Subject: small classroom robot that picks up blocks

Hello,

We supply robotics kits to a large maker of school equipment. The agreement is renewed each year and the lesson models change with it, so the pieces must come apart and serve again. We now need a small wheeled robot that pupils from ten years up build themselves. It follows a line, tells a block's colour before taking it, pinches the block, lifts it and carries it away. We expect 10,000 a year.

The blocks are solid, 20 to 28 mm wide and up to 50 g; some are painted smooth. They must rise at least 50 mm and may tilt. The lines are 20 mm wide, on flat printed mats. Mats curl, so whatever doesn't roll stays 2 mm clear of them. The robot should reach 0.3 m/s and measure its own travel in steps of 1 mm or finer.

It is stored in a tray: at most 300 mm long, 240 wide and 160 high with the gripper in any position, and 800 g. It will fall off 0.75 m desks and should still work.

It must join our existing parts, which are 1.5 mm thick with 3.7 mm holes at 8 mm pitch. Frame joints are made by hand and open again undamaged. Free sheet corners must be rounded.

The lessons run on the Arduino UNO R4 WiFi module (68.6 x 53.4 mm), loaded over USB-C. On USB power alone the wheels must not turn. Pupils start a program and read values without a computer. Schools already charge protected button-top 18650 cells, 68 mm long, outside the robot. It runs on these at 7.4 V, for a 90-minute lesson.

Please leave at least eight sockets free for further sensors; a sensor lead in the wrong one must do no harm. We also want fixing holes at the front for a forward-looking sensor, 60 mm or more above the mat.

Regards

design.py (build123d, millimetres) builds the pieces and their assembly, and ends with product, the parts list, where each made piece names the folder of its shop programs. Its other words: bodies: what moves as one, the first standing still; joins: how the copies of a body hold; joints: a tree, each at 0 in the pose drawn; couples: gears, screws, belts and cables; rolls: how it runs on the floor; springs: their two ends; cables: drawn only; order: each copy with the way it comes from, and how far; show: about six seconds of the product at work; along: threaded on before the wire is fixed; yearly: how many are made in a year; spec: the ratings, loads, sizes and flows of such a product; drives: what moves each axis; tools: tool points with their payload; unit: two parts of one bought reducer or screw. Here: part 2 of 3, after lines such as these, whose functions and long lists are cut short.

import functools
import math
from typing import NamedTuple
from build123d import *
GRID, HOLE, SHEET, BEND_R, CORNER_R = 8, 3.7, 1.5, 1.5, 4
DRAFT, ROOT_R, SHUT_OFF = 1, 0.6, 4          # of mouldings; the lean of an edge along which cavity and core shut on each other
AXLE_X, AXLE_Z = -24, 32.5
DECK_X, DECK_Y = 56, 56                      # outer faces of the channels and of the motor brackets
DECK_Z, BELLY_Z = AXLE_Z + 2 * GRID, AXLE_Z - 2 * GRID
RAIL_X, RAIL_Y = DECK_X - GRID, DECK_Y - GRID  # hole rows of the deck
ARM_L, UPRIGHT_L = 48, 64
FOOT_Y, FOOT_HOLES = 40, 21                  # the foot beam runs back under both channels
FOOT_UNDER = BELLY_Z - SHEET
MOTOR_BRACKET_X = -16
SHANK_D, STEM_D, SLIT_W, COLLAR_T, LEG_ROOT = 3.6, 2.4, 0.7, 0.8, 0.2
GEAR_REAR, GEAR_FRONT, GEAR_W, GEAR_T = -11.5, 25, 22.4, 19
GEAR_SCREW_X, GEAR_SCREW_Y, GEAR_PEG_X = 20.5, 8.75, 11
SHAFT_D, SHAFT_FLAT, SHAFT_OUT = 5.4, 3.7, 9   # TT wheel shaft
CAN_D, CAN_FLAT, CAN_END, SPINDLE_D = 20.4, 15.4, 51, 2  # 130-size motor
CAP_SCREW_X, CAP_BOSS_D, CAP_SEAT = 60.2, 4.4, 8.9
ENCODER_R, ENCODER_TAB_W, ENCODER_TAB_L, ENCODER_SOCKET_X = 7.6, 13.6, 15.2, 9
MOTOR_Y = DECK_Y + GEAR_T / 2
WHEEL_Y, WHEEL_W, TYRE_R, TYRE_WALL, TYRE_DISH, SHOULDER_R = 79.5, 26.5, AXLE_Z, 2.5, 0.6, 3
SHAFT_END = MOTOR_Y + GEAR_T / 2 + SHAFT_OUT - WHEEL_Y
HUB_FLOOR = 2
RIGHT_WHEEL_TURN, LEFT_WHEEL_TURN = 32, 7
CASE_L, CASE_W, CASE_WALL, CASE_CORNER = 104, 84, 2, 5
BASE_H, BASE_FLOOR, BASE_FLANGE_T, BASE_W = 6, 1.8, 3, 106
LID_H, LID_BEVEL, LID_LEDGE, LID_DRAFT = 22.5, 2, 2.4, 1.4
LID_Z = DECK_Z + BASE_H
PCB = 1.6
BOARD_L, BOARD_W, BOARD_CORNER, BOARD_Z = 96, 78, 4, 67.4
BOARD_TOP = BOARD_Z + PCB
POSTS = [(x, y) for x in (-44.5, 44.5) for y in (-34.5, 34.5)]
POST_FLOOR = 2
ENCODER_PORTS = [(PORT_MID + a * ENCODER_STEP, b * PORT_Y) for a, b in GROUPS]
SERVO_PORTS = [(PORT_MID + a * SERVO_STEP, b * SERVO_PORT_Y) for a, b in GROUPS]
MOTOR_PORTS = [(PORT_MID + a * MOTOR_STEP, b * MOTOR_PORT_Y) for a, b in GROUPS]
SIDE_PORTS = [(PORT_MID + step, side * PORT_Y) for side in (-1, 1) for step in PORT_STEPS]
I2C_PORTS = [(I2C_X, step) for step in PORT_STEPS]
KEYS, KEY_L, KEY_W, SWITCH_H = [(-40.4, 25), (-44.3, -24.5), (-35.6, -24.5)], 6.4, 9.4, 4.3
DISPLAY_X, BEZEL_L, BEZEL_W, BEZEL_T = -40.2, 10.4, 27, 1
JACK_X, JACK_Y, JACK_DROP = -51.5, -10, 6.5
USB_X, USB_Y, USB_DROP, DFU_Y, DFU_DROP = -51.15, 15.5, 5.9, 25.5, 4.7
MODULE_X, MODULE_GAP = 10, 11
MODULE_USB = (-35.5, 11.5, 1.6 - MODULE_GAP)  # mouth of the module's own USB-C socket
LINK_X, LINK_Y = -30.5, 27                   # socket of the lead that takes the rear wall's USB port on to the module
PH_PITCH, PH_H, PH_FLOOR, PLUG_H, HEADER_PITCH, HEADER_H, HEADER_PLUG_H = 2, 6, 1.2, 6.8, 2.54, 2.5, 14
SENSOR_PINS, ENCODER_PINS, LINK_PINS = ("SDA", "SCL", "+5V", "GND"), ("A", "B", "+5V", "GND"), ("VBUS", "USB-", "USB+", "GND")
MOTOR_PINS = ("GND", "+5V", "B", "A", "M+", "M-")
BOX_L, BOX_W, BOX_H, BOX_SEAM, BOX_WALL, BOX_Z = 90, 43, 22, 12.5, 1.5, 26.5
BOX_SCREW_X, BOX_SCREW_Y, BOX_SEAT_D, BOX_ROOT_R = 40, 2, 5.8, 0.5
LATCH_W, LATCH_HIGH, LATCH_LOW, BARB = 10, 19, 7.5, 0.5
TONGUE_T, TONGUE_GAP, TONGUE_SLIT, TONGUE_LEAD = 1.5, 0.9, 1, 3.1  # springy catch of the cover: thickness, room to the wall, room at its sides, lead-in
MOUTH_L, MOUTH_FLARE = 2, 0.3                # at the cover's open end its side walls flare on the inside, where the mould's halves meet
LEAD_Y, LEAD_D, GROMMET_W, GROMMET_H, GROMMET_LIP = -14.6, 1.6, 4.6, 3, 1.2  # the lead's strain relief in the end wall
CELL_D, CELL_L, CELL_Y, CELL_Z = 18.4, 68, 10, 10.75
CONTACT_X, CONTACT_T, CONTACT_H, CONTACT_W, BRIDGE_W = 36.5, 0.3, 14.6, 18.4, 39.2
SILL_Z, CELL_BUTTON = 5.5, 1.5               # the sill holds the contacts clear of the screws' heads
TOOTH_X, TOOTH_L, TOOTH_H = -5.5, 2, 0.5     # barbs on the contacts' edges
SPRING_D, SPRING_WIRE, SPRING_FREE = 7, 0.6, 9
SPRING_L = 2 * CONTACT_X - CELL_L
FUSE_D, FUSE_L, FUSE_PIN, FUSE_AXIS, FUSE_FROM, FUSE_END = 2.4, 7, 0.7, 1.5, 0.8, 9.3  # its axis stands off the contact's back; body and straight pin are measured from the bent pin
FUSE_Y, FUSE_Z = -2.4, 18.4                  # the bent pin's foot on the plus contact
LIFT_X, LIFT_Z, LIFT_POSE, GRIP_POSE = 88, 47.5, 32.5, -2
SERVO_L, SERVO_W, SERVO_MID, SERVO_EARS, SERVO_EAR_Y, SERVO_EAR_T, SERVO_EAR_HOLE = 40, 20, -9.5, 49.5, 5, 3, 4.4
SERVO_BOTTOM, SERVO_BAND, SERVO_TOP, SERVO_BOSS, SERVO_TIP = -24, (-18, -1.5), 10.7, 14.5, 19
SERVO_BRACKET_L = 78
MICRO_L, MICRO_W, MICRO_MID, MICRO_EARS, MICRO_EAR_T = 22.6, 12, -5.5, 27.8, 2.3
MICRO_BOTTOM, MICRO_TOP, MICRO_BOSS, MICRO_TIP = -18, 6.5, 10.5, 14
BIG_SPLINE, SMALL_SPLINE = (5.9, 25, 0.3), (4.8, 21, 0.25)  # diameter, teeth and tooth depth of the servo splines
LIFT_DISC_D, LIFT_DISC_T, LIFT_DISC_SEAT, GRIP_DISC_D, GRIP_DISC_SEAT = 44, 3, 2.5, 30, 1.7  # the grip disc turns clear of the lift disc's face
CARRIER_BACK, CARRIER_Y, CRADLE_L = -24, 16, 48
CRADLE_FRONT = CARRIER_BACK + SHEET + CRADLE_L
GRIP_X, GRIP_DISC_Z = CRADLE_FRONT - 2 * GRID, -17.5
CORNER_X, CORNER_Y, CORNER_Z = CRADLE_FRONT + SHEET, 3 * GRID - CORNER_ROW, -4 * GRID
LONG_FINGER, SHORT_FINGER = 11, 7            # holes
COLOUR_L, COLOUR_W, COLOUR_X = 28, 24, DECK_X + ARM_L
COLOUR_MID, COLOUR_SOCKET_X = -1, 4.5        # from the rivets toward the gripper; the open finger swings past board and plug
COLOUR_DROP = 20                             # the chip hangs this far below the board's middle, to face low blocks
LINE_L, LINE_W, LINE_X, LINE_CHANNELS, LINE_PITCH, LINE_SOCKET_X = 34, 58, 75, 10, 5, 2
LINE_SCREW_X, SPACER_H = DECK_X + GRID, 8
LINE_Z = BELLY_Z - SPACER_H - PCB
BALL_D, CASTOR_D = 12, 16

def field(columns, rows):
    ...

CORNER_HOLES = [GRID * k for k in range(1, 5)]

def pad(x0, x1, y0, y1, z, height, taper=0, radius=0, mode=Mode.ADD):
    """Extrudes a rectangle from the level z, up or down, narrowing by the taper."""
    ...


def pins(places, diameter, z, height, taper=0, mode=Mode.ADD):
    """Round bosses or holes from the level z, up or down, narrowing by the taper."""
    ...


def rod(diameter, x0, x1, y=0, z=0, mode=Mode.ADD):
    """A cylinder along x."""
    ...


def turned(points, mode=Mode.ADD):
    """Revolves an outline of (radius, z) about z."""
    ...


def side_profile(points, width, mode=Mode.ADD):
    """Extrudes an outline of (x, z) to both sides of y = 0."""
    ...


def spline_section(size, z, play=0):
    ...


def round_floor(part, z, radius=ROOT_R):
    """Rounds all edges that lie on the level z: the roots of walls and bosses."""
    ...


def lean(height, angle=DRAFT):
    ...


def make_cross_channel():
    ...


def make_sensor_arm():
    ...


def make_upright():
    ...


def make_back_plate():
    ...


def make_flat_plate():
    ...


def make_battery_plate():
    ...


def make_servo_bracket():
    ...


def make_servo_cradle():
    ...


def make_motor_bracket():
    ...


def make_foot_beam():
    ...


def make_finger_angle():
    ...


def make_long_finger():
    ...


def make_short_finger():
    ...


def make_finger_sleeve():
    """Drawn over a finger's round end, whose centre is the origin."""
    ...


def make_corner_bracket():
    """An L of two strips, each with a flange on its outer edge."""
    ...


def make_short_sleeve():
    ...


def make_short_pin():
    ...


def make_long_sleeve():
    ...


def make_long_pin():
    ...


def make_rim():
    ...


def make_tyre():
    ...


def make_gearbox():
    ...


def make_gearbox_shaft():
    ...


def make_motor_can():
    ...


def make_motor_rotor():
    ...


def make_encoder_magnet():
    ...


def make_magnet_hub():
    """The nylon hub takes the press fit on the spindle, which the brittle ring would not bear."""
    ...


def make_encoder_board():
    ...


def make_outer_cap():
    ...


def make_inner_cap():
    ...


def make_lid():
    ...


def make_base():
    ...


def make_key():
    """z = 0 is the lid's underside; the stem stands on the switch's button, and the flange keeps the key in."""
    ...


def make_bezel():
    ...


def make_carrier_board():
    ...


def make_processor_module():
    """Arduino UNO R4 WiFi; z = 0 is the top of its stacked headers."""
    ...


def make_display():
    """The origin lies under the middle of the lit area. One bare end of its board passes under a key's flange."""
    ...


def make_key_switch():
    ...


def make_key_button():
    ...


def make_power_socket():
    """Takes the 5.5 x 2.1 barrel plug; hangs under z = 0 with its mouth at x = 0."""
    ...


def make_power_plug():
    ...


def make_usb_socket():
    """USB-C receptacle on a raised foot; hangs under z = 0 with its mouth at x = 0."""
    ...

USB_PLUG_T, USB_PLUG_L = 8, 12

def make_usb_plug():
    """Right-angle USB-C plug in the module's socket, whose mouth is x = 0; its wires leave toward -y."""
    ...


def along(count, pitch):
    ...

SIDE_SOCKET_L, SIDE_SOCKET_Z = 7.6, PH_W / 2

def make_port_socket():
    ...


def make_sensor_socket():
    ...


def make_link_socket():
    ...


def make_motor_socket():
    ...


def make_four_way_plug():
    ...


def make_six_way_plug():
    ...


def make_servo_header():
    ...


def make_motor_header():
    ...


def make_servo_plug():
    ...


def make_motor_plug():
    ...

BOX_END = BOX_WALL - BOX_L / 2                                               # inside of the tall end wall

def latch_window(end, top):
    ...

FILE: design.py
def make_battery_box():
    a, b, depth = BOX_L / 2, BOX_W / 2, BOX_SEAM - BOX_WALL
    screws = [(end * BOX_SCREW_X, BOX_SCREW_Y) for end in (-1, 1)]
    with BuildPart() as tall:
        pad(-a, a, -b, b, BOX_SEAM, BOX_H - BOX_SEAM, DRAFT, 1.2)
        pad(-a - 2, BOX_END, -b - 2, b + 2, BOX_SEAM, BOX_H - BOX_SEAM, 0.5, mode=Mode.INTERSECT)
    with BuildPart() as part:
        pad(-a, a, -b, b, BOX_SEAM, -BOX_SEAM, DRAFT, 1.2)
        pad(BOX_END, -BOX_END, BOX_WALL - b, b - BOX_WALL, BOX_SEAM, -depth, DRAFT, BOX_WALL / 2, Mode.SUBTRACT)
        for end in (-1, 1):                                                  # each contact stands between staggered ribs
            back = sorted((end * (CONTACT_X + CONTACT_T), end * (CONTACT_X + CONTACT_T + 1.3)))
            front = sorted((end * (CONTACT_X - 1.12), end * CONTACT_X))
            pad(*sorted((end * (CONTACT_X - 0.9), end * (CONTACT_X + CONTACT_T + 0.15))), 1 - b, b - 1, BOX_WALL, SILL_Z - BOX_WALL, DRAFT)
            for side in (-1, 1):
                pad(*back, side * CELL_Y - 4, side * CELL_Y + 4, BOX_WALL, depth - 0.5, 0.5)
                pad(*sorted((end * (CONTACT_X + 1), end * (a - 1))), side * CELL_Y - 0.55, side * CELL_Y + 0.55, BOX_WALL, depth - 1, 0.5)  # buttress against the springs' push
                pad(*front, *sorted((side * (CELL_Y + 6), side * (b - 1))), BOX_WALL, depth - 0.5, 0.5)
            pad(*front, -3.6, 3.6, BOX_WALL, depth - 0.5, 0.5)
        pad(CONTACT_X - 0.6, CONTACT_X + 0.7, -1, 1, BOX_WALL, SILL_Z + CONTACT_H - 3, 0.5)  # keeps the two single contacts apart
        pad(-28, 28, -0.6, 0.6, BOX_WALL, depth - 0.5, 0.5)                # ribs between and beside the cells
        for x in (-20, 20):
            for side in (-1, 1):
                pad(x - 0.6, x + 0.6, *sorted((side * (CELL_Y + CELL_D / 2 + 0.25), side * (b - 1))), BOX_WALL, depth - 0.5, 0.5)
        round_floor(part, BOX_WALL, BOX_ROOT_R)
        add(tall.part)
        pins(screws, BOX_SEAT_D, BOX_WALL, BOX_ROOT_R, mode=Mode.SUBTRACT)   # flat seats for the screws' heads
        pins(screws, 3.2, 0, BOX_WALL, mode=Mode.SUBTRACT)
        add(latch_window(-1, LATCH_HIGH), mode=Mode.SUBTRACT)
        add(latch_window(1, LATCH_LOW), mode=Mode.SUBTRACT)
        pad(a - 3, a + 1, LEAD_Y - GROMMET_W / 2, LEAD_Y + GROMMET_W / 2, BOX_SEAM, -GROMMET_H, mode=Mode.SUBTRACT)  # seat of the lead's grommet
        side_profile([(-BOX_END - 0.6, BOX_SEAM - 2.5), (0.9 - BOX_END, BOX_SEAM), (-BOX_END - 0.6, BOX_SEAM)], LATCH_W + 2 * TONGUE_SLIT, Mode.SUBTRACT)  # lead-in for the tongue
    return part.part


def cover_room():
    half, height = BOX_W / 2 - BOX_WALL, BOX_H - BOX_SEAM - BOX_WALL
    with BuildPart() as part:
        pad(-BOX_L / 2 - 2, -BOX_END, -half, half, BOX_SEAM, height, DRAFT)
        round_floor(part, BOX_H - BOX_WALL)
        wide = half + MOUTH_FLARE
        pad(-BOX_L / 2 - 2 - lean(height, SHUT_OFF), BOX_END + MOUTH_L, -wide, wide, BOX_SEAM, height - 1, SHUT_OFF)  # the open end
    return part.part


def make_battery_cover():
    a, b, roof, start = BOX_L / 2, BOX_W / 2, BOX_H - BOX_WALL, BOX_END + 0.1
    with BuildPart() as part:
        pad(-a, a, -b, b, BOX_SEAM, BOX_H - BOX_SEAM, DRAFT, 1.2)
        fillet(part.edges().group_by(Axis.Z)[-1], 1)
        pad(start, a + 2, -b - 2, b + 2, BOX_SEAM, BOX_H - BOX_SEAM, DRAFT, mode=Mode.INTERSECT)
        add(cover_room(), mode=Mode.SUBTRACT)
        # The hook at the grip holds in the tall wall's window; the thumb slides it out by 0.6 against the tongue.
        x, z = start + 0.2, LATCH_HIGH
        side_profile([(x, roof + 0.5), (x, z), (BOX_END - BARB - 0.1, z), (BOX_END - BARB - 0.1, z - 0.6), (x, z - 2.8), (x + 1.1, z - 2.8), (x + 1.3, roof + 0.5)], LATCH_W)
        # The tongue hangs free from the roof in a gap of the end wall, and meets the box only at the shoulder over its barb
        pad(a - 3, a + 1, -LATCH_W / 2 - TONGUE_SLIT, LATCH_W / 2 + TONGUE_SLIT, BOX_SEAM, roof - BOX_SEAM, mode=Mode.SUBTRACT)
        x, wall, z = -BOX_END - TONGUE_GAP, -BOX_END - 0.1, LATCH_LOW
        side_profile([(x, roof + 0.5), (x, z + 3), (wall, z + 0.9), (wall, z), (wall + BARB + 0.05, z), (wall + BARB + 0.05, z - 0.4),
                      (x - 0.4, z - TONGUE_LEAD), (x - 1, z - TONGUE_LEAD), (x - TONGUE_T, roof + 0.5)], LATCH_W)
        for k in range(4):                                                   # thumb grip
            pad(-37.4 + 1.7 * k, -36.7 + 1.7 * k, 1.1 * k - 4.6, 4.6 - 1.1 * k, BOX_H, -0.3, mode=Mode.SUBTRACT)
    return part.part


def make_lead_grommet():
    """Moulded on the twin lead. Its neck is pressed into the box's end wall, and its lips lead a pull into that wall."""
    inner, outer, half = -BOX_END - 0.1, BOX_L / 2, GROMMET_W / 2
    with BuildPart() as part:
        pad(inner, outer, LEAD_Y - half - 0.05, LEAD_Y + half + 0.05, BOX_SEAM, -GROMMET_H)
        for x in (inner - GROMMET_LIP, outer):
            pad(x, x + GROMMET_LIP, LEAD_Y - half - GROMMET_LIP, LEAD_Y + half + GROMMET_LIP, BOX_SEAM, -GROMMET_H - GROMMET_LIP)
        for side in (-1, 1):
            rod(LEAD_D, inner - GROMMET_LIP, outer + GROMMET_LIP, LEAD_Y + side * (LEAD_D + 0.1) / 2, BOX_SEAM - GROMMET_H / 2, Mode.SUBTRACT)
    return part.part


def tooth(width, side):
    return [(TOOTH_X, side * width / 2), (TOOTH_X + TOOTH_L, side * (width / 2 + TOOTH_H)), (TOOTH_X + TOOTH_L + 0.3, side * width / 2)]


def contact(width):
    with BuildPart() as part:
        with BuildSketch():
            RectangleRounded(CONTACT_H, width, 1)
            for side in (-1, 1):
                Polygon(*tooth(width, side)[::-side], align=None)
        extrude(amount=CONTACT_T)
    return part.part


CONTACT_EYE, CONTACT_EYE_D = CONTACT_H / 2 - 2.5, 1.5


def make_lead_contact():
    with BuildPart() as part:
        add(contact(CONTACT_W))
        pins([(CONTACT_EYE, 0)], CONTACT_EYE_D, 0, CONTACT_T, mode=Mode.SUBTRACT)  # eye for the lead
    return part.part


def make_bridge_contact():
    return contact(BRIDGE_W)


def make_fuse():
    """z = 0 is the back of the plus contact. The bent pin is soldered to it, and the lead to the straight one."""
    with BuildPart() as part:
        pad(-0.4, 0.4, -0.4, 0.4, 0, FUSE_AXIS + 0.4)
        rod(FUSE_PIN, 0, FUSE_END, z=FUSE_AXIS)
        rod(FUSE_D, FUSE_FROM, FUSE_FROM + FUSE_L, z=FUSE_AXIS)
    return part.part


def make_cell_spring():
    with BuildPart() as part:
        pins([(0, 0)], SPRING_D, 0, SPRING_L)
        pins([(0, 0)], SPRING_D - 2 * SPRING_WIRE, 0, SPRING_L, mode=Mode.SUBTRACT)
    return part.part


def make_cell():
    with BuildPart() as part:
        r = CELL_D / 2
        turned([(0, 0), (r - 0.4, 0), (r, 0.5), (r, CELL_L - CELL_BUTTON - 0.5), (r - 0.4, CELL_L - CELL_BUTTON), (3.3, CELL_L - CELL_BUTTON), (3.3, CELL_L), (0, CELL_L)])
    return part.part


# ---- servos, bought, and their discs
def servo_slice(z0, z1):
    pad(SERVO_MID - SERVO_L / 2, SERVO_MID + SERVO_L / 2, -SERVO_W / 2, SERVO_W / 2, z0, z1 - z0, radius=1)


def make_lift_servo_top():
    ears = [(SERVO_MID + end * SERVO_EARS / 2, side * SERVO_EAR_Y) for end in (-1, 1) for side in (-1, 1)]
    with BuildPart() as part:
        servo_slice(SERVO_BAND[1], SERVO_TOP)
        pad(SERVO_MID - SERVO_EARS / 2 - 2.5, SERVO_MID + SERVO_EARS / 2 + 2.5, -9.4, 9.4, 0, SERVO_EAR_T, radius=1.5)
        pins(ears, SERVO_EAR_HOLE, 0, SERVO_EAR_T, mode=Mode.SUBTRACT)
        for x, y in ears:
            pad(*sorted((x, x + math.copysign(4, x))), y - 1.2, y + 1.2, 0, SERVO_EAR_T, mode=Mode.SUBTRACT)
        pad(SERVO_MID - SERVO_L / 2 + 3, 0, -8, 8, SERVO_TOP, 0.8, 30, 1.5)
        pins([(0, 0)], 19, SERVO_TOP, 1.6, 20)
        pins([(0, 0)], 13, SERVO_TOP, SERVO_BOSS - SERVO_TOP)
        pins([(0, 0)], BIG_SPLINE[0] + 0.16, SERVO_BOSS, -12, mode=Mode.SUBTRACT)
        pins([(0, 0)], 16.2, 4.9, 3.2, mode=Mode.SUBTRACT)
    return part.part


def make_lift_servo_body():
    with BuildPart() as part:
        servo_slice(*SERVO_BAND)
    return part.part


def make_lift_servo_bottom():
    corners = [(SERVO_MID + end * (SERVO_L / 2 - 2.4), side * (SERVO_W / 2 - 2.4)) for end in (-1, 1) for side in (-1, 1)]
    with BuildPart() as part:
        servo_slice(SERVO_BOTTOM, SERVO_BAND[0])
        chamfer(part.edges().group_by(Axis.Z)[0], 0.6)
        pins(corners, 4.6, SERVO_BOTTOM + 1, -1.6, 5)                        # raised corners
        pins(corners, 3.6, SERVO_BOTTOM - 0.6, 2.2, mode=Mode.SUBTRACT)
        pins(corners, 3.2, SERVO_BOTTOM + 0.3, 1.3)                          # case screws
    return part.part


def make_lift_servo_output():
    with BuildPart() as part:
        pins([(0, 0)], BIG_SPLINE[0] + 0.08, SERVO_BOSS, -11.9)
        extrude(spline_section(BIG_SPLINE, SERVO_BOSS), SERVO_TIP - SERVO_BOSS)
        pins([(0, 0)], 16, 5, 3)                                             # output gear
        pins([(0, 0)], 3, SERVO_TIP, -7, mode=Mode.SUBTRACT)
    return part.part


def make_grip_servo():
    x0, x1 = MICRO_MID - MICRO_L / 2, MICRO_MID + MICRO_L / 2
    corners = [(x, side * (MICRO_W / 2 - 1.7)) for x in (x0 + 1.7, x1 - 1.7) for side in (-1, 1)]
    with BuildPart() as part:
        pad(x0, x1, -MICRO_W / 2, MICRO_W / 2, MICRO_BOTTOM, MICRO_TOP - MICRO_BOTTOM, radius=0.9)
        pad(MICRO_MID - MICRO_EARS / 2 - 2.2, MICRO_MID + MICRO_EARS / 2 + 2.2, -MICRO_W / 2, MICRO_W / 2, 0, MICRO_EAR_T, radius=0.9)
        pins([(MICRO_MID + end * MICRO_EARS / 2, 0) for end in (-1, 1)], 2.1, 0, MICRO_EAR_T, mode=Mode.SUBTRACT)
        pins([(0, 0)], 11.4, MICRO_TOP, MICRO_BOSS - MICRO_TOP)
        pins([(-6, 0)], 5.6, MICRO_TOP, MICRO_BOSS - MICRO_TOP)
        for side in (-1, 1):                                                 # seam of the bottom cover
            pad(x0, x1, side * MICRO_W / 2 - 0.2, side * MICRO_W / 2 + 0.2, MICRO_BOTTOM + 4, 0.25, mode=Mode.SUBTRACT)
        pins(corners, 2.4, MICRO_BOTTOM, 0.9, mode=Mode.SUBTRACT)
        pins(corners, 1.9, MICRO_BOTTOM + 0.1, 0.8)                          # case screws
        pins([(0, 0)], SMALL_SPLINE[0] + 0.16, MICRO_BOSS, -8, mode=Mode.SUBTRACT)
        pins([(0, 0)], 9.6, 5.9, 2.2, mode=Mode.SUBTRACT)
    return part.part


def make_grip_servo_output():
    with BuildPart() as part:
        pins([(0, 0)], SMALL_SPLINE[0] + 0.08, MICRO_BOSS, -7.9)
        extrude(spline_section(SMALL_SPLINE, MICRO_BOSS), MICRO_TIP - MICRO_BOSS)
        pins([(0, 0)], 9.4, 6, 2)                                            # output gear
        pins([(0, 0)], 2, MICRO_TIP, -5.5, mode=Mode.SUBTRACT)
    return part.part


LIFT_SOCKET, GRIP_SOCKET = FOOT_Y - SERVO_TIP - CARRIER_Y, -GRIP_DISC_Z - MICRO_TIP  # from a disc's face to the spline's tip


def make_lift_disc():
    """z = 0 is the face that carries the work; the hub points to +z."""
    holes = [(x, y) for x, y, _ in field(5, 5) if 0 < math.hypot(x, y) < LIFT_DISC_D / 2 - 3]
    with BuildPart() as part:
        r = LIFT_DISC_D / 2
        turned([(3, 0), (r, 0), (r - 0.07, LIFT_DISC_T + 1), (r - 1.1, LIFT_DISC_T + 1), (r - 1.2, LIFT_DISC_T), (4.7, LIFT_DISC_T), (4.6, LIFT_SOCKET + 4),
                (1.6, LIFT_SOCKET + 4), (1.6, LIFT_DISC_SEAT), (2.95, LIFT_DISC_SEAT)])
        round_floor(part, LIFT_DISC_T)
        extrude(spline_section(BIG_SPLINE, LIFT_SOCKET, 0.02), 4, mode=Mode.SUBTRACT)
        pins([(0, 0)], BIG_SPLINE[0] + 0.6, LIFT_SOCKET + 4, -0.6, 45, Mode.SUBTRACT)
        pins(holes, HOLE, 0, LIFT_DISC_T, mode=Mode.SUBTRACT)
        pins(holes, 5.4, SHEET, LIFT_DISC_T - SHEET, mode=Mode.SUBTRACT)     # room for the rivets' legs
    return part.part


def make_grip_disc():
    holes = [(x, y) for x, y, _ in field(3, 3) if x or y]
    with BuildPart() as part:
        r = GRIP_DISC_D / 2
        turned([(2.2, 0), (r, 0), (r, SHEET + 0.8), (r - 0.8, SHEET + 0.8), (r - 1.4, SHEET), (3.9, SHEET), (3.8, GRIP_SOCKET + 3),
                (1.1, GRIP_SOCKET + 3), (1.1, GRIP_DISC_SEAT), (2.15, GRIP_DISC_SEAT)])
        round_floor(part, SHEET, SHEET / 2)
        extrude(spline_section(SMALL_SPLINE, GRIP_SOCKET, 0.02), 3, mode=Mode.SUBTRACT)
        pins([(0, 0)], SMALL_SPLINE[0] + 0.6, GRIP_SOCKET + 3, -0.6, 45, Mode.SUBTRACT)
        pins(holes, HOLE, 0, SHEET, mode=Mode.SUBTRACT)
    return part.part


# ---- sensors, castor and screws
def make_colour_board():
    with BuildPart() as part:
        pad(COLOUR_MID - COLOUR_L / 2, COLOUR_MID + COLOUR_L / 2, -COLOUR_W / 2, COLOUR_W / 2, 0, PCB, radius=3)
        pad(COLOUR_MID - GRID, COLOUR_MID + GRID, -COLOUR_DROP - 4, 0, 0, PCB, radius=3)  # tongue for the chip, narrow to clear the open finger
        fillet([part.edges().filter_by(Axis.Z).sort_by_distance((COLOUR_MID + side * GRID, -COLOUR_W / 2, PCB / 2))[0] for side in (-1, 1)], 1)
        pins([(0, -GRID), (0, GRID)], HOLE, 0, PCB, mode=Mode.SUBTRACT)
    return part.part


def make_colour_chip():
    with BuildPart() as part:
        pad(-1.2, 1.2, -1, 1, 0, 0.65)
    return part.part


LINE_HOLES = [(LINE_SCREW_X - LINE_X, side * GRID) for side in (-1, 1)]


def make_line_board():
    with BuildPart() as part:
        pad(-LINE_L / 2, LINE_L / 2, -LINE_W / 2, LINE_W / 2, 0, PCB, radius=3)
        pins(LINE_HOLES, 3.2, 0, PCB, mode=Mode.SUBTRACT)
    return part.part


def make_spacer():
    with BuildPart() as part:
        pins([(0, 0)], 6, 0, SPACER_H)
        pins([(0, 0)], 3.2, 0, SPACER_H, mode=Mode.SUBTRACT)
    return part.part


def make_castor_cup():
    """z = 0 is the face that lies against the channel."""
    centre = BALL_D / 2 - BELLY_Z
    with BuildPart() as part:
        with BuildSketch():
            SlotCenterToCenter(4 * GRID, GRID, rotation=90)
            with Locations((0, -2 * GRID), (0, 2 * GRID)):
                Circle(HOLE / 2, mode=Mode.SUBTRACT)
        extrude(amount=-SHEET)
        pins([(0, 0)], CASTOR_D, 0, centre - 3, 3)
        with Locations((0, 0, centre)):
            Sphere(BALL_D / 2 + 0.04, mode=Mode.SUBTRACT)
    return part.part


def make_castor_ball():
    with BuildPart() as part:
        Sphere(BALL_D / 2)
    return part.part


def pan_screw(diameter, length, head, height, point=0.12):
    with BuildPart() as part:
        r = diameter / 2
        with BuildSketch(Plane.XZ):
            with BuildLine():
                Polyline((0.28 * head, height), (0, height), (0, -length), (r - min(point * diameter, 0.8 * r), -length), (r, point * diameter - length), (r, 0), (head / 2, 0), (head / 2, 0.42 * height))
                RadiusArc((head / 2, 0.42 * height), (0.28 * head, height), -0.4 * head)
            make_face()
        revolve(axis=Axis.Z)
        with BuildSketch(Plane.XY.offset(height)):
            Rectangle(0.5 * head, 0.12 * head)
            Rectangle(0.12 * head, 0.5 * head)
        extrude(amount=-0.55 * height, mode=Mode.SUBTRACT)
    return part.part


def nut(diameter, across, height):
    with BuildPart() as part:
        with BuildSketch():
            RegularPolygon(across / 2, 6, major_radius=False)
            Circle(diameter / 2, mode=Mode.SUBTRACT)
        extrude(amount=height)
    return part.part


def make_motor_screw():
    return pan_screw(3, 25, 5.6, 2.4)


def make_spacer_screw():
    return pan_screw(3, 16, 5.6, 2.4)


def make_box_screw():
    return pan_screw(3, 10, 5.6, 2.4)


def make_m3_screw():
    return pan_screw(3, 8, 5.6, 2.4)


def make_wheel_screw():
    return pan_screw(2, 8, 4, 1.6)  # bought with a dry nylon locking patch, and driven with no liquid, which would craze the hub


def make_m2_screw():
    return pan_screw(2, 6, 4, 1.6)


def make_case_screw():
    return pan_screw(2.2, 9.5, 4.2, 1.83, 0.8)


def make_cap_screw():
    return pan_screw(2.2, 16, 4.2, 1.83, 0.8)


def make_m3_nut():
    with BuildPart() as part:
        add(nut(3, 5.5, 2.4))
        turned([(1.5, 2.4), (2.6, 2.4), (2.2, 4), (1.5, 4)])                 # nylon insert
    return part.part


def make_m2_nut():
    return nut(2, 4, 1.6)  # these nuts and the centre screws of the two acetal discs are set with a weak thread lock


# ---- places
X, Y, Z = Vector(1, 0, 0), Vector(0, 1, 0), Vector(0, 0, 1)


def at(origin, z=Z, x=None):
    """A place with its z and x axes along the given ways."""
    return Plane(origin, x if x is not None else Y if abs(z.X) > 0.9 else X, z).location


FRAME = Location()
CARRIER = Pos(LIFT_X, 0, LIFT_Z) * Rot(0, -LIFT_POSE, 0)
JAW = CARRIER * Pos(GRIP_X, 0, GRIP_DISC_Z) * Rot(0, 0, GRIP_POSE)
MOTORS = [at((AXLE_X, side * MOTOR_Y, AXLE_Z), side * Y) for side in (-1, 1)]
TURNS = [Rot(0, 0, RIGHT_WHEEL_TURN), Rot(0, 0, LEFT_WHEEL_TURN)]
WHEELS = [motor * turn * Pos(0, 0, WHEEL_Y - MOTOR_Y) for motor, turn in zip(MOTORS, TURNS)]
ENCODERS = [motor * at((CAN_END, 0, 0), X, Z) for motor in MOTORS]
LIFT_SERVO = at((LIFT_X, FOOT_Y, LIFT_Z), -Y, -Z)
GRIP_SERVO = CARRIER * at((GRIP_X, 0, 0), -Z)
FINGER_TIPS = [JAW * at(((LONG_FINGER - 1) * GRID, -2 * GRID, -GRID), -Y), CARRIER * at((CORNER_X + (SHORT_FINGER + 1) * GRID, CORNER_Y, CORNER_Z + GRID), -Y)]
BOX = at((-DECK_X - SHEET, 0, BOX_Z), -X)
FUSE = BOX * at((CONTACT_X + CONTACT_T, FUSE_Y, FUSE_Z), X, -Y)
COLOUR = at((COLOUR_X, -RAIL_Y, AXLE_Z), X)
LINE = Pos(LINE_X, 0, LINE_Z)
PORTS = [at((x, y, BOARD_TOP), Z, -Y) for x, y in ENCODER_PORTS + SIDE_PORTS] + [at((x, y, BOARD_TOP), Z, X) for x, y in I2C_PORTS]
SERVO_HEADERS = [at((x, y, BOARD_TOP), Z, Y) for x, y in SERVO_PORTS]
MOTOR_HEADERS = [at((x, y, BOARD_TOP), Z, Y) for x, y in MOTOR_PORTS]
ENCODER_SOCKET, COLOUR_SOCKET, LINE_SOCKET = (at((x, 0, PCB + SIDE_SOCKET_Z), mouth * X, mouth * Y) for x, mouth in ((ENCODER_SOCKET_X, 1), (COLOUR_SOCKET_X, 1), (LINE_SOCKET_X, -1)))  # on their boards
MOTOR_SOCKETS, SENSOR_SOCKETS = [board * ENCODER_SOCKET for board in ENCODERS], [COLOUR * COLOUR_SOCKET, LINE * LINE_SOCKET]
LINK_SOCKET, USB_PLUG = at((LINK_X, LINK_Y, BOARD_Z - SIDE_SOCKET_Z), -Y, -X), Pos(MODULE_X, 0, BOARD_Z) * Pos(MODULE_USB)
USED_PORTS = (0, 1, 4, 12)                   # the two rear encoder ports, analog 3 and I2C 4
FOUR_WAY_PLUGS = [PORTS[k] * Pos(0, 0, PH_FLOOR) for k in USED_PORTS] + [socket * Pos(0, 0, SIDE_SOCKET_L + PH_FLOOR - PH_H) for socket in (*SENSOR_SOCKETS, LINK_SOCKET)]
SIX_WAY_PLUGS = [socket * Pos(0, 0, SIDE_SOCKET_L + PH_FLOOR - PH_H) for socket in MOTOR_SOCKETS]
SERVO_PLUGS = [place * Pos(0, 0, HEADER_H) for place in SERVO_HEADERS[2:]]
MOTOR_PLUGS = [place * Pos(0, 0, HEADER_H) for place in MOTOR_HEADERS[:2]]
POWER_PLUG = Pos(JACK_X, JACK_Y, BOARD_Z - JACK_DROP)
CONTACT_Y, CONTACT_Z = (BRIDGE_W - CONTACT_W) / 2, SILL_Z + CONTACT_H / 2
GEAR_SCREWS = [motor * Pos(GEAR_SCREW_X, side * GEAR_SCREW_Y, GEAR_T / 2) for motor in MOTORS for side in (-1, 1)]
BOX_SCREWS = [BOX * Pos(end * BOX_SCREW_X, BOX_SCREW_Y, BOX_WALL) for end in (-1, 1)]
SPACER_SCREWS = [at((LINE_SCREW_X, side * GRID, LINE_Z), -Z) for side in (-1, 1)]
EAR_SCREWS = [GRIP_SERVO * Pos(MICRO_MID + end * MICRO_EARS / 2, 0, MICRO_EAR_T) for end in (-1, 1)]

# Riveted joints: the body, the pieces from the heads' side on, the way the heads face, and the seats.
RIVETED = {
    "arm": (FRAME, ["Sensor arm-1", "Cross channel-1"], X, [(DECK_X + SHEET, -RAIL_Y, AXLE_Z + z) for z in (-GRID, GRID)]),
    "colour": (FRAME, ["Colour board-1", "Sensor arm-1"], X, [(COLOUR_X + PCB, -RAIL_Y, AXLE_Z + z) for z in (-GRID, GRID)]),
    "upright": (FRAME, ["Upright-1", "Cross channel-1"], X, [(DECK_X + SHEET, y, AXLE_Z + z) for y in (-GRID, GRID) for z in (-GRID, GRID)]),
    "castor": (FRAME, ["Castor cup-1", "Cross channel-1"], -Z, [(RAIL_X, y, FOOT_UNDER) for y in (-2 * GRID, 2 * GRID)]),
    # The foot beam holds on both channels, 96 apart, and a second finger angle ties both its rows to the front channel's web
    "tie": (FRAME, ["Foot beam-1", "Cross channel-1"], -Z, [(RAIL_X, RAIL_Y, FOOT_UNDER)]),
    "heel": (FRAME, ["Foot beam-1", "Cross channel-2"], -Z, [(-RAIL_X, RAIL_Y, FOOT_UNDER)]),
    "brace": (FRAME, ["Finger angle-2", "Cross channel-1"], X, [(DECK_X + SHEET, y, BELLY_Z + GRID) for y in (RAIL_Y - GRID, RAIL_Y)]),
    "foot": (FRAME, ["Foot beam-1", "Finger angle-2"], -Z, [(DECK_X + GRID, y, FOOT_UNDER) for y in (RAIL_Y, RAIL_Y + GRID)]),
    "bracket": (FRAME, ["Foot beam-1", "Servo bracket-1"], -Z, [(LIFT_X - GRID, FOOT_Y + GRID, FOOT_UNDER), (LIFT_X + GRID, FOOT_Y + 2 * GRID, FOOT_UNDER)]),
    "lift disc": (CARRIER, ["Back plate-1", "Lift disc-1"], -Y, [(CARRIER_BACK + GRID, CARRIER_Y - SHEET, z) for z in (-GRID, GRID)]),
    "cradle": (CARRIER, ["Back plate-1", "Servo cradle-1"], -X, [(CARRIER_BACK, y, GRID) for y in (-GRID, GRID)]),
    "plate": (CARRIER, ["Flat plate-1", "Servo cradle-1"], X, [(CORNER_X, y, GRID) for y in (-GRID, GRID)]),
    "corner": (CARRIER, ["Corner bracket-1", "Flat plate-1"], X, [(CORNER_X + SHEET, 3 * GRID, z) for z in (-GRID, 0)]),
    "fixed finger": (CARRIER, ["Short finger-1", "Corner bracket-1"], -Y, [(CORNER_X + x, CORNER_Y - SHEET, CORNER_Z + GRID) for x in CORNER_HOLES[1::2]]),
    "grip disc": (JAW, ["Finger angle-1", "Grip disc-1"], -Z, [(x, -GRID, -SHEET) for x in (0, GRID)]),
    "moving finger": (JAW, ["Long finger-1", "Finger angle-1"], -Y, [(x, -2 * GRID - SHEET, -GRID) for x in (0, 2 * GRID)]),
}
DECK_TOP = DECK_Z + BASE_FLANGE_T
MOTOR_RIVETS = (MOTOR_BRACKET_X - 2 * GRID, MOTOR_BRACKET_X + 2 * GRID)
LONG_RIVETED = {
    "front": (FRAME, ["Base-1", "Cross channel-1"], Z, [(RAIL_X, y, DECK_TOP) for y in (-RAIL_Y, RAIL_Y)]),
    "rear": (FRAME, ["Base-1", "Cross channel-2"], Z, [(-RAIL_X, y, DECK_TOP) for y in (-RAIL_Y, RAIL_Y)]),
    "right": (FRAME, ["Base-1", "Motor bracket-1"], Z, [(x, -RAIL_Y, DECK_TOP) for x in MOTOR_RIVETS]),
    "left": (FRAME, ["Base-1", "Motor bracket-2"], Z, [(x, RAIL_Y, DECK_TOP) for x in MOTOR_RIVETS]),
    "ears": (LIFT_SERVO, ["Lift servo top-1", "Servo bracket-1"], Z, [(SERVO_MID + end * SERVO_EARS / 2, side * SERVO_EAR_Y, SERVO_EAR_T) for end in (-1, 1) for side in (-1, 1)]),
}


def rivet_seats(table):
    return [(name, body * at(seat, way)) for name, (body, _, way, seats) in table.items() for seat in seats]


SHORT_SEATS, LONG_SEATS = rivet_seats(RIVETED), rivet_seats(LONG_RIVETED)


def copies(places, piece, shift=Location()):
    return [place * shift * piece for place in places]


if __name__ == "__main__":
    channel, motor_bracket, finger_angle = make_cross_channel(), make_motor_bracket(), make_finger_angle()
    short_seats, long_seats = [seat for _, seat in SHORT_SEATS], [seat for _, seat in LONG_SEATS]
    assembly = Compound(children=[
        Pos(0, 0, DECK_Z) * make_base(),  # Base-1
        Pos(0, 0, LID_Z) * make_lid(),  # Lid-1
        Pos(DISPLAY_X, 0, LID_Z + LID_H - BEZEL_T) * make_bezel(),  # Bezel-1
        *copies([Pos(x, y, LID_Z + LID_H - CASE_WALL) for x, y in KEYS], make_key()),  # Key
        Pos(0, 0, BOARD_Z) * make_carrier_board(),  # Carrier board-1
        Pos(MODULE_X, 0, BOARD_Z) * make_processor_module(),  # Processor module-1
        Pos(DISPLAY_X, 0, BOARD_TOP) * make_display(),  # Display-1
        *copies([Pos(x, y, BOARD_TOP) for x, y in KEYS], make_key_switch()),  # Key switch
        *copies([Pos(x, y, BOARD_TOP) for x, y in KEYS], make_key_button()),  # Key button

        Pos(JACK_X, JACK_Y, BOARD_Z) * make_power_socket(),  # Power socket-1
        Pos(USB_X, USB_Y, BOARD_Z) * make_usb_socket(),  # USB socket-1
        LINK_SOCKET * make_link_socket(),  # Link socket-1
        USB_PLUG * make_usb_plug(),  # USB plug-1
        *copies(PORTS, make_port_socket()),  # Port socket
        *copies(SERVO_HEADERS, make_servo_header()),  # Servo header
        *copies(MOTOR_HEADERS, make_motor_header()),  # Motor header
        *copies([at((x, y, BOARD_Z - POST_FLOOR), -Z) for x, y in POSTS], make_case_screw()),  # Case screw
        *copies([at((end * DECK_X, 0, AXLE_Z), -end * X) for end in (1, -1)], channel),  # Cross channel
        *copies([at((MOTOR_BRACKET_X, side * DECK_Y, AXLE_Z), -side * Y, side * X) for side in (-1, 1)], motor_bracket),  # Motor bracket
        at((DECK_X + ARM_L / 2, -DECK_Y, AXLE_Z), Y, Z) * make_sensor_arm(),  # Sensor arm-1
        at((DECK_X, 0, BELLY_Z + UPRIGHT_L / 2), X) * make_upright(),  # Upright-1
        CARRIER * at((CRADLE_FRONT, GRID, 0), X, Z) * make_flat_plate(),  # Flat plate-1
        at(((FOOT_HOLES - 1) * GRID / 2 - RAIL_X, FOOT_Y + 1.5 * GRID, BELLY_Z), -Z) * make_foot_beam(),  # Foot beam-1
        at((LIFT_X, FOOT_Y, BELLY_Z + SERVO_BRACKET_L / 2), Y, -X) * make_servo_bracket(),  # Servo bracket-1
        at((-DECK_X, 0, BOX_Z - BOX_SCREW_Y), -X) * make_battery_plate(),  # Battery plate-1
        Pos(RAIL_X, 0, BELLY_Z) * make_castor_cup(),  # Castor cup-1
        Pos(RAIL_X, 0, BALL_D / 2) * make_castor_ball(),  # Castor ball-1
        BOX * make_battery_box(),  # Battery box-1
        BOX * make_battery_cover(),  # Battery cover-1
        BOX * make_lead_grommet(),  # Lead grommet-1
        *copies([BOX * at((CONTACT_X, side * CONTACT_Y, CONTACT_Z), X, Z) for side in (-1, 1)], make_lead_contact()),  # Lead contact
        BOX * at((-CONTACT_X, 0, CONTACT_Z), -X, Z) * make_bridge_contact(),  # Bridge contact-1
        FUSE * make_fuse(),  # Fuse-1
        *copies([BOX * at((side * CONTACT_X, side * CELL_Y, CELL_Z), -side * X) for side in (-1, 1)], make_cell_spring()),  # Cell spring
        *copies([BOX * at((side * (CONTACT_X - SPRING_L), side * CELL_Y, CELL_Z), -side * X) for side in (-1, 1)], make_cell()),  # Cell
        *copies(MOTORS, make_gearbox()),  # Gearbox
        *copies([motor * turn for motor, turn in zip(MOTORS, TURNS)], make_gearbox_shaft()),  # Gearbox shaft
        *copies(MOTORS, make_motor_can()),  # Motor can
        *copies(MOTORS, make_motor_rotor()),  # Motor rotor
        *copies(MOTORS, make_encoder_magnet()),  # Encoder magnet
        *copies(MOTORS, make_magnet_hub()),  # Magnet hub
        *copies(ENCODERS, make_encoder_board()),  # Encoder board
        *copies(MOTOR_SOCKETS, make_motor_socket()),  # Motor socket
        *copies(MOTORS, make_outer_cap()),  # Outer cap
        *copies(MOTORS, make_inner_cap(), Rot(180, 0, 0)),  # Inner cap
        *copies(MOTORS, make_cap_screw(), at((CAP_SCREW_X, 0, -CAP_SEAT), -Z)),  # Cap screw
        *copies(WHEELS, make_rim()),  # Rim
        *copies(WHEELS, make_tyre()),  # Tyre
        LIFT_SERVO * make_lift_servo_top(),  # Lift servo top-1
        LIFT_SERVO * make_lift_servo_body(),  # Lift servo body-1
        LIFT_SERVO * make_lift_servo_bottom(),  # Lift servo bottom-1
        CARRIER * at((0, FOOT_Y, 0), -Y) * make_lift_servo_output(),  # Lift servo output-1
        CARRIER * at((0, CARRIER_Y, 0), Y) * make_lift_disc(),  # Lift disc-1
        CARRIER * at((CARRIER_BACK, 0, 0), X, Z) * make_back_plate(),  # Back plate-1
        CARRIER * at((CRADLE_FRONT - CRADLE_L / 2, 0, 0), Z, -Y) * make_servo_cradle(),  # Servo cradle-1
        GRIP_SERVO * make_grip_servo(),  # Grip servo-1
        JAW * at((0, 0, -GRIP_DISC_Z), -Z) * make_grip_servo_output(),  # Grip servo output-1
        CARRIER * at((CORNER_X, CORNER_Y, CORNER_Z), Y, Z) * make_corner_bracket(),  # Corner bracket-1
        CARRIER * at((CORNER_X + (SHORT_FINGER + 3) * GRID / 2, CORNER_Y, CORNER_Z + GRID), -Y) * make_short_finger(),  # Short finger-1
        JAW * make_grip_disc(),  # Grip disc-1
        JAW * at((GRID, -GRID, 0), -Z) * finger_angle,  # Finger angle-1
        at((DECK_X + GRID, RAIL_Y, BELLY_Z), Z, Y) * finger_angle,  # Finger angle-2
        JAW * at(((LONG_FINGER - 1) * GRID / 2, -2 * GRID, -GRID), -Y) * make_long_finger(),  # Long finger-1
        *copies(FINGER_TIPS, make_finger_sleeve()),  # Finger sleeve
        COLOUR * make_colour_board(),  # Colour board-1
        COLOUR * Pos(COLOUR_MID, -COLOUR_DROP, PCB) * make_colour_chip(),  # Colour chip-1
        LINE * make_line_board(),  # Line board-1
        *copies(SENSOR_SOCKETS, make_sensor_socket()),  # Sensor socket
        *copies([LINE * Pos(x, y, PCB) for x, y in LINE_HOLES], make_spacer()),  # Spacer
        *copies(FOUR_WAY_PLUGS, make_four_way_plug()),  # Four-way plug
        *copies(SIX_WAY_PLUGS, make_six_way_plug()),  # Six-way plug
        *copies(SERVO_PLUGS, make_servo_plug()),  # Servo plug
        *copies(MOTOR_PLUGS, make_motor_plug()),  # Motor plug
        POWER_PLUG * make_power_plug(),  # Power plug-1
        *copies(GEAR_SCREWS, make_motor_screw()),  # Motor screw
        *copies(SPACER_SCREWS, make_spacer_screw()),  # Spacer screw
        *copies(BOX_SCREWS, make_box_screw()),  # Box screw
        CARRIER * at((0, CARRIER_Y + LIFT_DISC_SEAT, 0), -Y) * make_m3_screw(),  # M3 screw-1
        *copies(EAR_SCREWS + [JAW * at((0, 0, GRIP_DISC_SEAT), -Z)], make_m2_screw()),  # M2 screw
        *copies(WHEELS, make_wheel_screw(), Pos(0, 0, SHAFT_END + HUB_FLOOR)),  # Wheel screw
        *copies([screw * at((0, 0, -grip), -Z) for screws, grip in ((GEAR_SCREWS, GEAR_T + SHEET), (BOX_SCREWS, BOX_WALL + 2 * SHEET), (SPACER_SCREWS, PCB + SPACER_H + SHEET)) for screw in screws], make_m3_nut()),  # M3 nut
        *copies(EAR_SCREWS, make_m2_nut(), at((0, 0, -MICRO_EAR_T - SHEET), -Z)),  # M2 nut
        *copies(short_seats, make_short_sleeve()),  # Short sleeve
        *copies(short_seats, make_short_pin(), Pos(0, 0, COLLAR_T)),  # Short pin
        *copies(long_seats, make_long_sleeve()),  # Long sleeve
        *copies(long_seats, make_long_pin(), Pos(0, 0, COLLAR_T)),  # Long pin
    ])


# ---- leads
BLACK, RED, YELLOW, GREEN, BLUE, WHITE, ORANGE, BROWN = (f"{colour} plastic" for colour in ("black", "#c2304e", "#d9c850", "#129c94", "#1846c8", "white", "#dd9050", "#4a2c30"))


def point(place, *xyz):
    return (place * Pos(*xyz)).position


def way(place, *xyz):
    return point(place, *xyz) - place.position


def lead(colours, diameter, route):
    """Wires side by side. A route's row: a point, the step from one wire to the next, and the body if it is not the frame."""
    wires = []
    for k, colour in enumerate(colours):
        spots = [Vector(row[0]) + Vector(row[1]) * (k - (len(colours) - 1) / 2) for row in route]
        steps = [(b - a).normalized() for a, b in zip(spots, spots[1:])]
        headings = [(a + b).normalized() for a, b in zip(steps[:1] + steps, steps + steps[-1:])]
        wires.append({"d": diameter, "finish": colour,
                      "through": [[row[2] if len(row) > 2 else "frame", list(spot), list(heading)] for row, spot, heading in zip(route, spots, headings)]})
    return wires


def on_side(side, route):
    """A route of the left side, or its mirror image. The right motor is the left one turned over, so the wires lie the other way round."""
    return [((x, side * y, z), (-side * a, -b, -side * c)) for (x, y, z), (a, b, c) in route]


def out_of(plug, pinout, wires=None):
    """Two rows of a route, in a PH plug and 2 outside it, that put each wire on the pin of its name."""
    spots = [along(len(pinout), PH_PITCH)[pinout.index(name)][0] for name in wires or pinout]
    return [(point(plug, sum(spots) / len(spots), 0, PLUG_H + out), way(plug, spots[1] - spots[0], 0, 0)) for out in (-1, 2)]


def riding(route):
    return [(point(CARRIER, *spot), way(CARRIER, *step), "carrier") for spot, step in route]


HEADER_TOP = BOARD_TOP + HEADER_H + HEADER_PLUG_H - 1
# The right motor's lead runs under its gearbox, the left one's over its motor.
ENCODER_RUN = {-1: [((-40, 45, 27), (1.1, 0.9, 0)), ((-27, 47, 16), (0, 1.4, 0)), ((0, 68, 16), (0, 1.4, 0)), ((14, 77, 25), (0, 0.9, 1.2)), ((19, 87, 33), (0, 0, 1.6)),
                    ((25.5, 92, AXLE_Z + PH_PITCH), (0, 0, 1.8))],
               1: [((-38, 45, 33), (1, 1, 0)), ((-15, 44, 34), (0, 1.4, 0)), ((7, 46, 37), (-0.7, 1.2, 0)), ((12.6, 54, 43), (-1.4, 0, 0)), ((13, 65, 46.3), (-1.4, 0, 0)),
                   ((14, 78, 42), (-1.2, 0, 0.7)), ((17, 87, 33), (-0.4, 0, 1.5)), ((25.5, 92, AXLE_Z - PH_PITCH), (0, 0, 1.8))]}
MOTOR_RUN = {-1: [((-43.3, 42, 26), (1.1, 0.9, 0)), ((-26.5, 42.5, 15), (0, 1.4, 0)), ((2, 64, 15.5), (0, 1.4, 0)), ((14.5, 74.5, 20), (0, 0.9, 1.2)), ((19, 86, 27.5), (0, 0, 1.6)),
                  ((25.5, 92, AXLE_Z - 2 * PH_PITCH), (0, 0, 1.8))],
             1: [((-41, 42, 32.5), (1, 1, 0)), ((-15, 39.8, 34), (0, 1.4, 0)), ((9, 42.3, 37), (-0.7, 1.2, 0)), ((16.8, 53.5, 43), (-1.4, 0, 0)), ((17.2, 65, 46.3), (-1.4, 0, 0)),
                 ((18, 79, 45), (-1.2, 0, 0.7)), ((19, 89, 40), (-0.4, 0, 1.5)), ((25.5, 92, AXLE_Z + 2 * PH_PITCH), (0, 0, 1.8))]}
ENCODER_DROP = [((-22, 37, 84.5), (1.1, 1.1, 0)), ((-30, 46, 76), (1.1, 1, 0)), ((-39.5, 54, 59), (1.3, 0.6, 0)), ((-43.5, 56, 47), (1.4, 0, 0)), ((-43.6, 52.5, 38), (1.4, 0, 0))]
MOTOR_DROP = [((*MOTOR_PORTS[1], HEADER_TOP), (0, 2.54, 0)), ((*MOTOR_PORTS[1], HEADER_TOP + 2), (0, 2.54, 0)), ((-31.5, 39, 90), (1, 1.3, 0)), ((-38, 46, 79), (1.1, 1, 0)),
              ((-44, 53, 60), (1.3, 0.6, 0)), ((-48, 56, 47), (1.4, 0, 0)), ((-47.8, 52, 37), (1.4, 0, 0))]


def drive_lead(k, side):
    """The same six wires serve either motor."""
    plug = SIX_WAY_PLUGS[k]
    encoder = out_of(FOUR_WAY_PLUGS[k], ENCODER_PINS) + on_side(side, ENCODER_DROP + ENCODER_RUN[side]) + out_of(plug, MOTOR_PINS, ENCODER_PINS)[::-1]
    motor = on_side(side, MOTOR_DROP + MOTOR_RUN[side]) + out_of(plug, MOTOR_PINS, ("M-", "M+"))[::-1]
    return lead([YELLOW, GREEN, BLUE, WHITE], 1.3, encoder) + lead([BLACK, RED], 1.3, motor)


LIFT_LEAD_END = point(LIFT_SERVO, SERVO_MID + SERVO_L / 2, 0, SERVO_BOTTOM + 3)
LIFT_ROUTE = [((*SERVO_PORTS[3], HEADER_TOP), (0, 2.54, 0)), ((*SERVO_PORTS[3], HEADER_TOP + 2), (0, 2.54, 0)), ((28.5, 39, 89.5), (-0.7, 0.9, 0)), ((31.5, 45, 79), (-1.1, 0.4, 0)),
              ((33, 50, 65), (-1.2, 0, 0)), ((34.5, 54.6, 51), (-1.2, 0, 0)), ((39, 53.5, 40), (-1.1, 0, -0.5)), ((47, 55.5, 34), (0, 0.5, -1.1)), ((60, 55, 33), (0, 0, -1.2)),
              ((68, 38, 27), (0, 0, -1.2)), ((84, 31, 24), (0, 0, -1.2)), ((102, 32, 26), (0, 0, -1.2)), ((109, 42, 26), (0, 0, -1.2)), ((101, 55, 25), (-0.5, 0, -1.1)),
              (LIFT_LEAD_END - 7 * Z, (-1.2, 0, 0)), (LIFT_LEAD_END, (-1.2, 0, 0))]
GRIP_LEAD_X = GRIP_X + MICRO_MID + MICRO_L / 2
# The grip lead crosses under the cradle and leaves the carrier along the lift axis, beside all that swings.
GRIP_ROUTE = [*riding([((GRIP_LEAD_X, 0, 13), (0, 1.1, 0)), ((GRIP_LEAD_X + 2, 0.5, 13.5), (0, 1.1, 0)), ((19, 5, 18.5), (-0.3, 1, -0.3)), ((12, 9.5, 22), (0, 1.1, 0)),
                       ((2, 11.5, 16), (0.5, 1, 0)), ((-2, 14, 5), (1.1, 0, 0)), ((-3, 14, -3), (1.1, 0, 0)), ((-4, 8, -8.5), (1.1, 0, 0)), ((-4, -7, -8.5), (1.1, 0, 0)),
                       ((-2.5, -17, -4.5), (1.1, 0, 0))]),
              ((83, -21.5, 36), (0.8, 0, -0.8)), ((74, -21, 26), (0.7, -0.4, -0.7)), ((66, -22, 16.5), (0.3, -1, -0.3)), ((57, -25, 13.3), (0.3, -1.1, 0)), ((45, -29, 13), (0.6, -0.9, 0)), ((37, -41, 20), (1.1, 0, 0)),
              ((32, -50, 38), (1.1, 0, 0)), ((26, -54.6, 49), (1.1, 0, 0)), ((22, -53.5, 64), (1.1, 0, 0)), ((23, -47, 84), (1.1, 0, 0)), ((24, -39, 91), (0.9, -0.9, 0)),
              ((*SERVO_PORTS[2], HEADER_TOP + 2), (0, -2.54, 0)), ((*SERVO_PORTS[2], HEADER_TOP), (0, -2.54, 0))]
LINE_ROUTE = [*out_of(FOUR_WAY_PLUGS[3], SENSOR_PINS), ((42, -5, 83.5), (1.5, 0, 0)), ((47, 8, 84), (1.3, -0.6, 0)),
              ((55, 16, 76), (0.6, -1.3, 0)), ((59, 18, 58), (0, -1.4, 0)), ((59.5, 18, 26), (0, -1.4, 0)), ((58.6, 14, 13.5), (0, -0.7, 1.1)), ((58.6, 6, 12.4), (0, 0, 1.3)),
              ((61.5, 0.5, 12.4), (-0.3, -0.9, 0.9)), *out_of(FOUR_WAY_PLUGS[5], SENSOR_PINS)[::-1]]
COLOUR_ROUTE = [*out_of(FOUR_WAY_PLUGS[2], SENSOR_PINS), ((-3, -37, 84), (-1.1, -1.1, 0)), ((3, -46, 75), (-1.4, -0.3, 0)),
                ((10, -54, 58), (-1.4, 0, 0)), ((13.5, -54.6, 49), (-1.4, 0, 0)), ((17, -49, 38), (-1.4, 0, 0)), ((27, -40, 19), (-0.9, 1, 0)), ((41, -36, 12.5), (0, 1.4, 0)),
                ((58, -35, 13), (0, 1.4, 0)), ((80, -34, 26.5), (0, 0.7, 1.2)), ((96, -24.5, 35.5), (0, 0, 1.5)), ((106, -29, 33.5), (0, 0, 1.8)),
                *out_of(FOUR_WAY_PLUGS[4], SENSOR_PINS)[::-1]]
LINK_ROUTE = [*out_of(FOUR_WAY_PLUGS[6], LINK_PINS),
              *[(point(USB_PLUG, -0.4 - USB_PLUG_T / 2, -USB_PLUG_L - out, z), (-1.1, 0, 0)) for out, z in ((-4, 7), (2.5, 7), (6, 3.5), (2.5, 0), (-1, 0))]]
# The minus wire starts at its contact's eye, the plus wire at the fuse's straight pin
MINUS_END, PLUS_END = point(BOX, CONTACT_X + CONTACT_T, CONTACT_Y, CONTACT_Z + CONTACT_EYE), point(FUSE, FUSE_END, 0, FUSE_AXIS)
POWER_ROUTE = [((MINUS_END + PLUS_END) * 0.5, PLUS_END - MINUS_END), (point(BOX, 39, -5.75, 16.5), (0, 0, 14.5)), (point(BOX, 39.2, -13, 13.5), (0, 0, 3)),
               *[(point(BOX, x, LEAD_Y, BOX_SEAM - GROMMET_H / 2), (0, 0, LEAD_D + 0.1)) for x in (41.5, 44, 47)],
               ((-65, 52.5, 42.5), (0, 0, 1.7)), ((-57, 56, 42), (0, 0, 1.7)), ((-50.5, 50, 38), (0, 0, 1.7)), ((-50, 36, 36), (0, 0, 1.7)),
               ((-50, -36, 36), (0, 0, 1.7)), ((-50.5, -50, 39), (0, 0, 1.7)), ((-53, -56.5, 45), (0.8, 0, 1.5)), ((-57.5, -51, 52), (1.5, 0, 0.8)), ((-60, -39, 58), (1.7, 0, 0)),
               (point(POWER_PLUG, -9, -22, 0), (1.7, 0, 0)), (point(POWER_PLUG, -9, -19, 0), (1.7, 0, 0))]


# ---- lists for the product
def named(piece, first, last=None):
    return [f"{piece}-{k}" for k in range(first, (last or first) + 1)]


def rivets(*joints):
    """The sleeves and the pins of riveted joints."""
    found = [(size, k) for size, seats in (("Short", SHORT_SEATS), ("Long", LONG_SEATS)) for k, (name, _) in enumerate(seats, 1) if name in joints]
    return [f"{size} sleeve-{k}" for size, k in found], [f"{size} pin-{k}" for size, k in found]


def put(names, heading=None, travel=20, then=None):
    """A step of the order; then: a second move that brings it into the open."""
    names = [names] if isinstance(names, str) else names
    if then is not None:
        return {"put": names, "path": [list(heading * travel), list(then)]}
    return {"put": names} if heading is None else {"put": names, "from": list(heading), "travel": travel}


def rivet(joint, travel=12, then=None):
    body, _, heading, _ = {**RIVETED, **LONG_RIVETED}[joint]
    return [put(name, way(body, *heading), travel, then) for pair in zip(*rivets(joint)) for name in pair]


def made(name, material, finish, **more):
    return {name: {"folder": name.lower().replace(" ", "_"), "material": material, "finish": finish, **more}}


def bought(name, unit, material, finish, grams, **more):
    return {name: {"bought": unit, "material": material, "finish": finish, "grams": grams, **more}}


def tapped(diameter, pitch, top, depth):
    return [{"male": False, "d": diameter, "pitch": pitch, "from": [0, 0, top], "to": [0, 0, top - depth]}]


def drive_steps(k, side):
    out = side * Y
    return {"group": f"drive {k}", "steps": [
        {"group": f"encoder {k}", "steps": [put(f"Encoder board-{k}"), put(f"Motor socket-{k}", X)]},
        put([f"{part}-{k}" for part in ("Gearbox", "Gearbox shaft", "Motor can", "Motor rotor")]), put(f"@encoder {k}", X), put([f"Encoder magnet-{k}", f"Magnet hub-{k}"], X),
        put(f"Inner cap-{k}", -out), put(f"Outer cap-{k}", out, 30), put(f"Cap screw-{k}", -out), put(f"Motor bracket-{k}", -out),
        put(named("Motor screw", 2 * k - 1, 2 * k), out, 35), put(named("M3 nut", 2 * k - 1, 2 * k), -out)]}


def wheel_steps(k, side):
    return [{"group": f"wheel {k}", "steps": [put(f"Rim-{k}"), put(f"Tyre-{k}", side * Y, 35)]}, put(f"@wheel {k}", side * Y, 30), put(f"Wheel screw-{k}", side * Y, 35)]


ALLOY, GEAR_BLUE, DISC_BLUE, IVORY = "aluminium 5052-H32", "#1650dc plastic", "#101c50 plastic", "#e6e2cc plastic"
GEARMOTOR = "TT gearbox motor 1:90, metal gears, 130 motor with tail shaft, 3-12 V, 113 rpm, 0.82 A stall"
LIFT_UNIT, GRIP_UNIT = "hobby servo standard 60 g, metal gears, 180 deg, up to 2.45 N m, 2 A stall at 5 V", "hobby servo micro 13 g, metal gears, 180 deg, 0.2 N m, 5 V 0.8 A"
CASTOR_UNIT, KEY_UNIT = "ball castor 12, two ears 32 apart, acetal cup", "tact switch PTS645, 6 x 6 x 4.3, gull-wing, 50 mA"
MAGNET_UNIT = "encoder magnet 12 x 3, 24 poles, bonded ferrite ring on a nylon hub for a 2 mm spindle"
ALONG, UP = way(CARRIER, 1, 0, 0), way(CARRIER, 0, 0, 1)
SOLDERED = ["Processor module-1", "Display-1", "Power socket-1", "USB socket-1", "Link socket-1", *named("Key switch", 1, 3), *named("Port socket", 1, 16), *named("Servo header", 1, 4), *named("Motor header", 1, 4)]

product = {
    "name": "Wheeled kit robot with gripper",
    "yearly": 10000,
    "pieces": {
        **{name: entry for piece in ("Cross channel", "Motor bracket", "Sensor arm", "Upright", "Back plate", "Flat plate", "Battery plate", "Foot beam", "Servo bracket",
                                     "Servo cradle", "Finger angle", "Long finger", "Short finger") for name, entry in made(piece, ALLOY, "aluminium").items()},
        **made("Corner bracket", ALLOY, "#0c66cc anodised aluminium"),
        **made("Short sleeve", "PA6", BLACK, flexible=True, set=True), **made("Short pin", "PA6", BLACK), **made("Long sleeve", "PA6", WHITE, flexible=True, set=True), **made("Long pin", "PA6", WHITE),
        **made("Lid", "ABS", WHITE), **made("Key", "ABS", WHITE), **made("Bezel", "ABS", "#26262a plastic"), **made("Base", "ABS", "#0a7f9c plastic"),
        **made("Rim", "ABS", GEAR_BLUE), **made("Tyre", "silicone", "#bcc6e0 rubber"), **made("Outer cap", "ABS", GEAR_BLUE), **made("Inner cap", "ABS", GEAR_BLUE),
        **made("Lift disc", "acetal (POM)", DISC_BLUE), **made("Grip disc", "acetal (POM)", DISC_BLUE),
        **made("Finger sleeve", "silicone", "#bcc6e0 rubber"),
        **made("Battery box", "ABS", BLACK), **made("Battery cover", "ABS", BLACK),
        **made("Lead contact", "brass C260", "nickel"), **made("Bridge contact", "brass C260", "nickel"), **made("Cell spring", "spring steel", "nickel"),
        **made("Carrier board", "FR4", BLACK), **made("Line board", "FR4", BLACK), **made("Colour board", "FR4", BLACK), **made("Encoder board", "FR4", BLACK),
        **bought("Gearbox", GEARMOTOR, "abs", GEAR_BLUE, 19), **bought("Gearbox shaft", GEARMOTOR, "steel", "zinc steel", 5, threads=tapped(2, 0.4, GEAR_T / 2 + SHAFT_OUT, 7.5)),
        **bought("Motor can", GEARMOTOR, "steel", "zinc steel", 12), **bought("Motor rotor", GEARMOTOR, "steel", "steel", 5),
        **bought("Encoder magnet", MAGNET_UNIT, "ferrite", BLACK, 1), **bought("Magnet hub", MAGNET_UNIT, "pa66", WHITE, 0.06),
        **bought("Lift servo top", LIFT_UNIT, "pa6, glass-filled", BLACK, 21), **bought("Lift servo body", LIFT_UNIT, "aluminium", "#3c9ce0 anodised aluminium", 27),
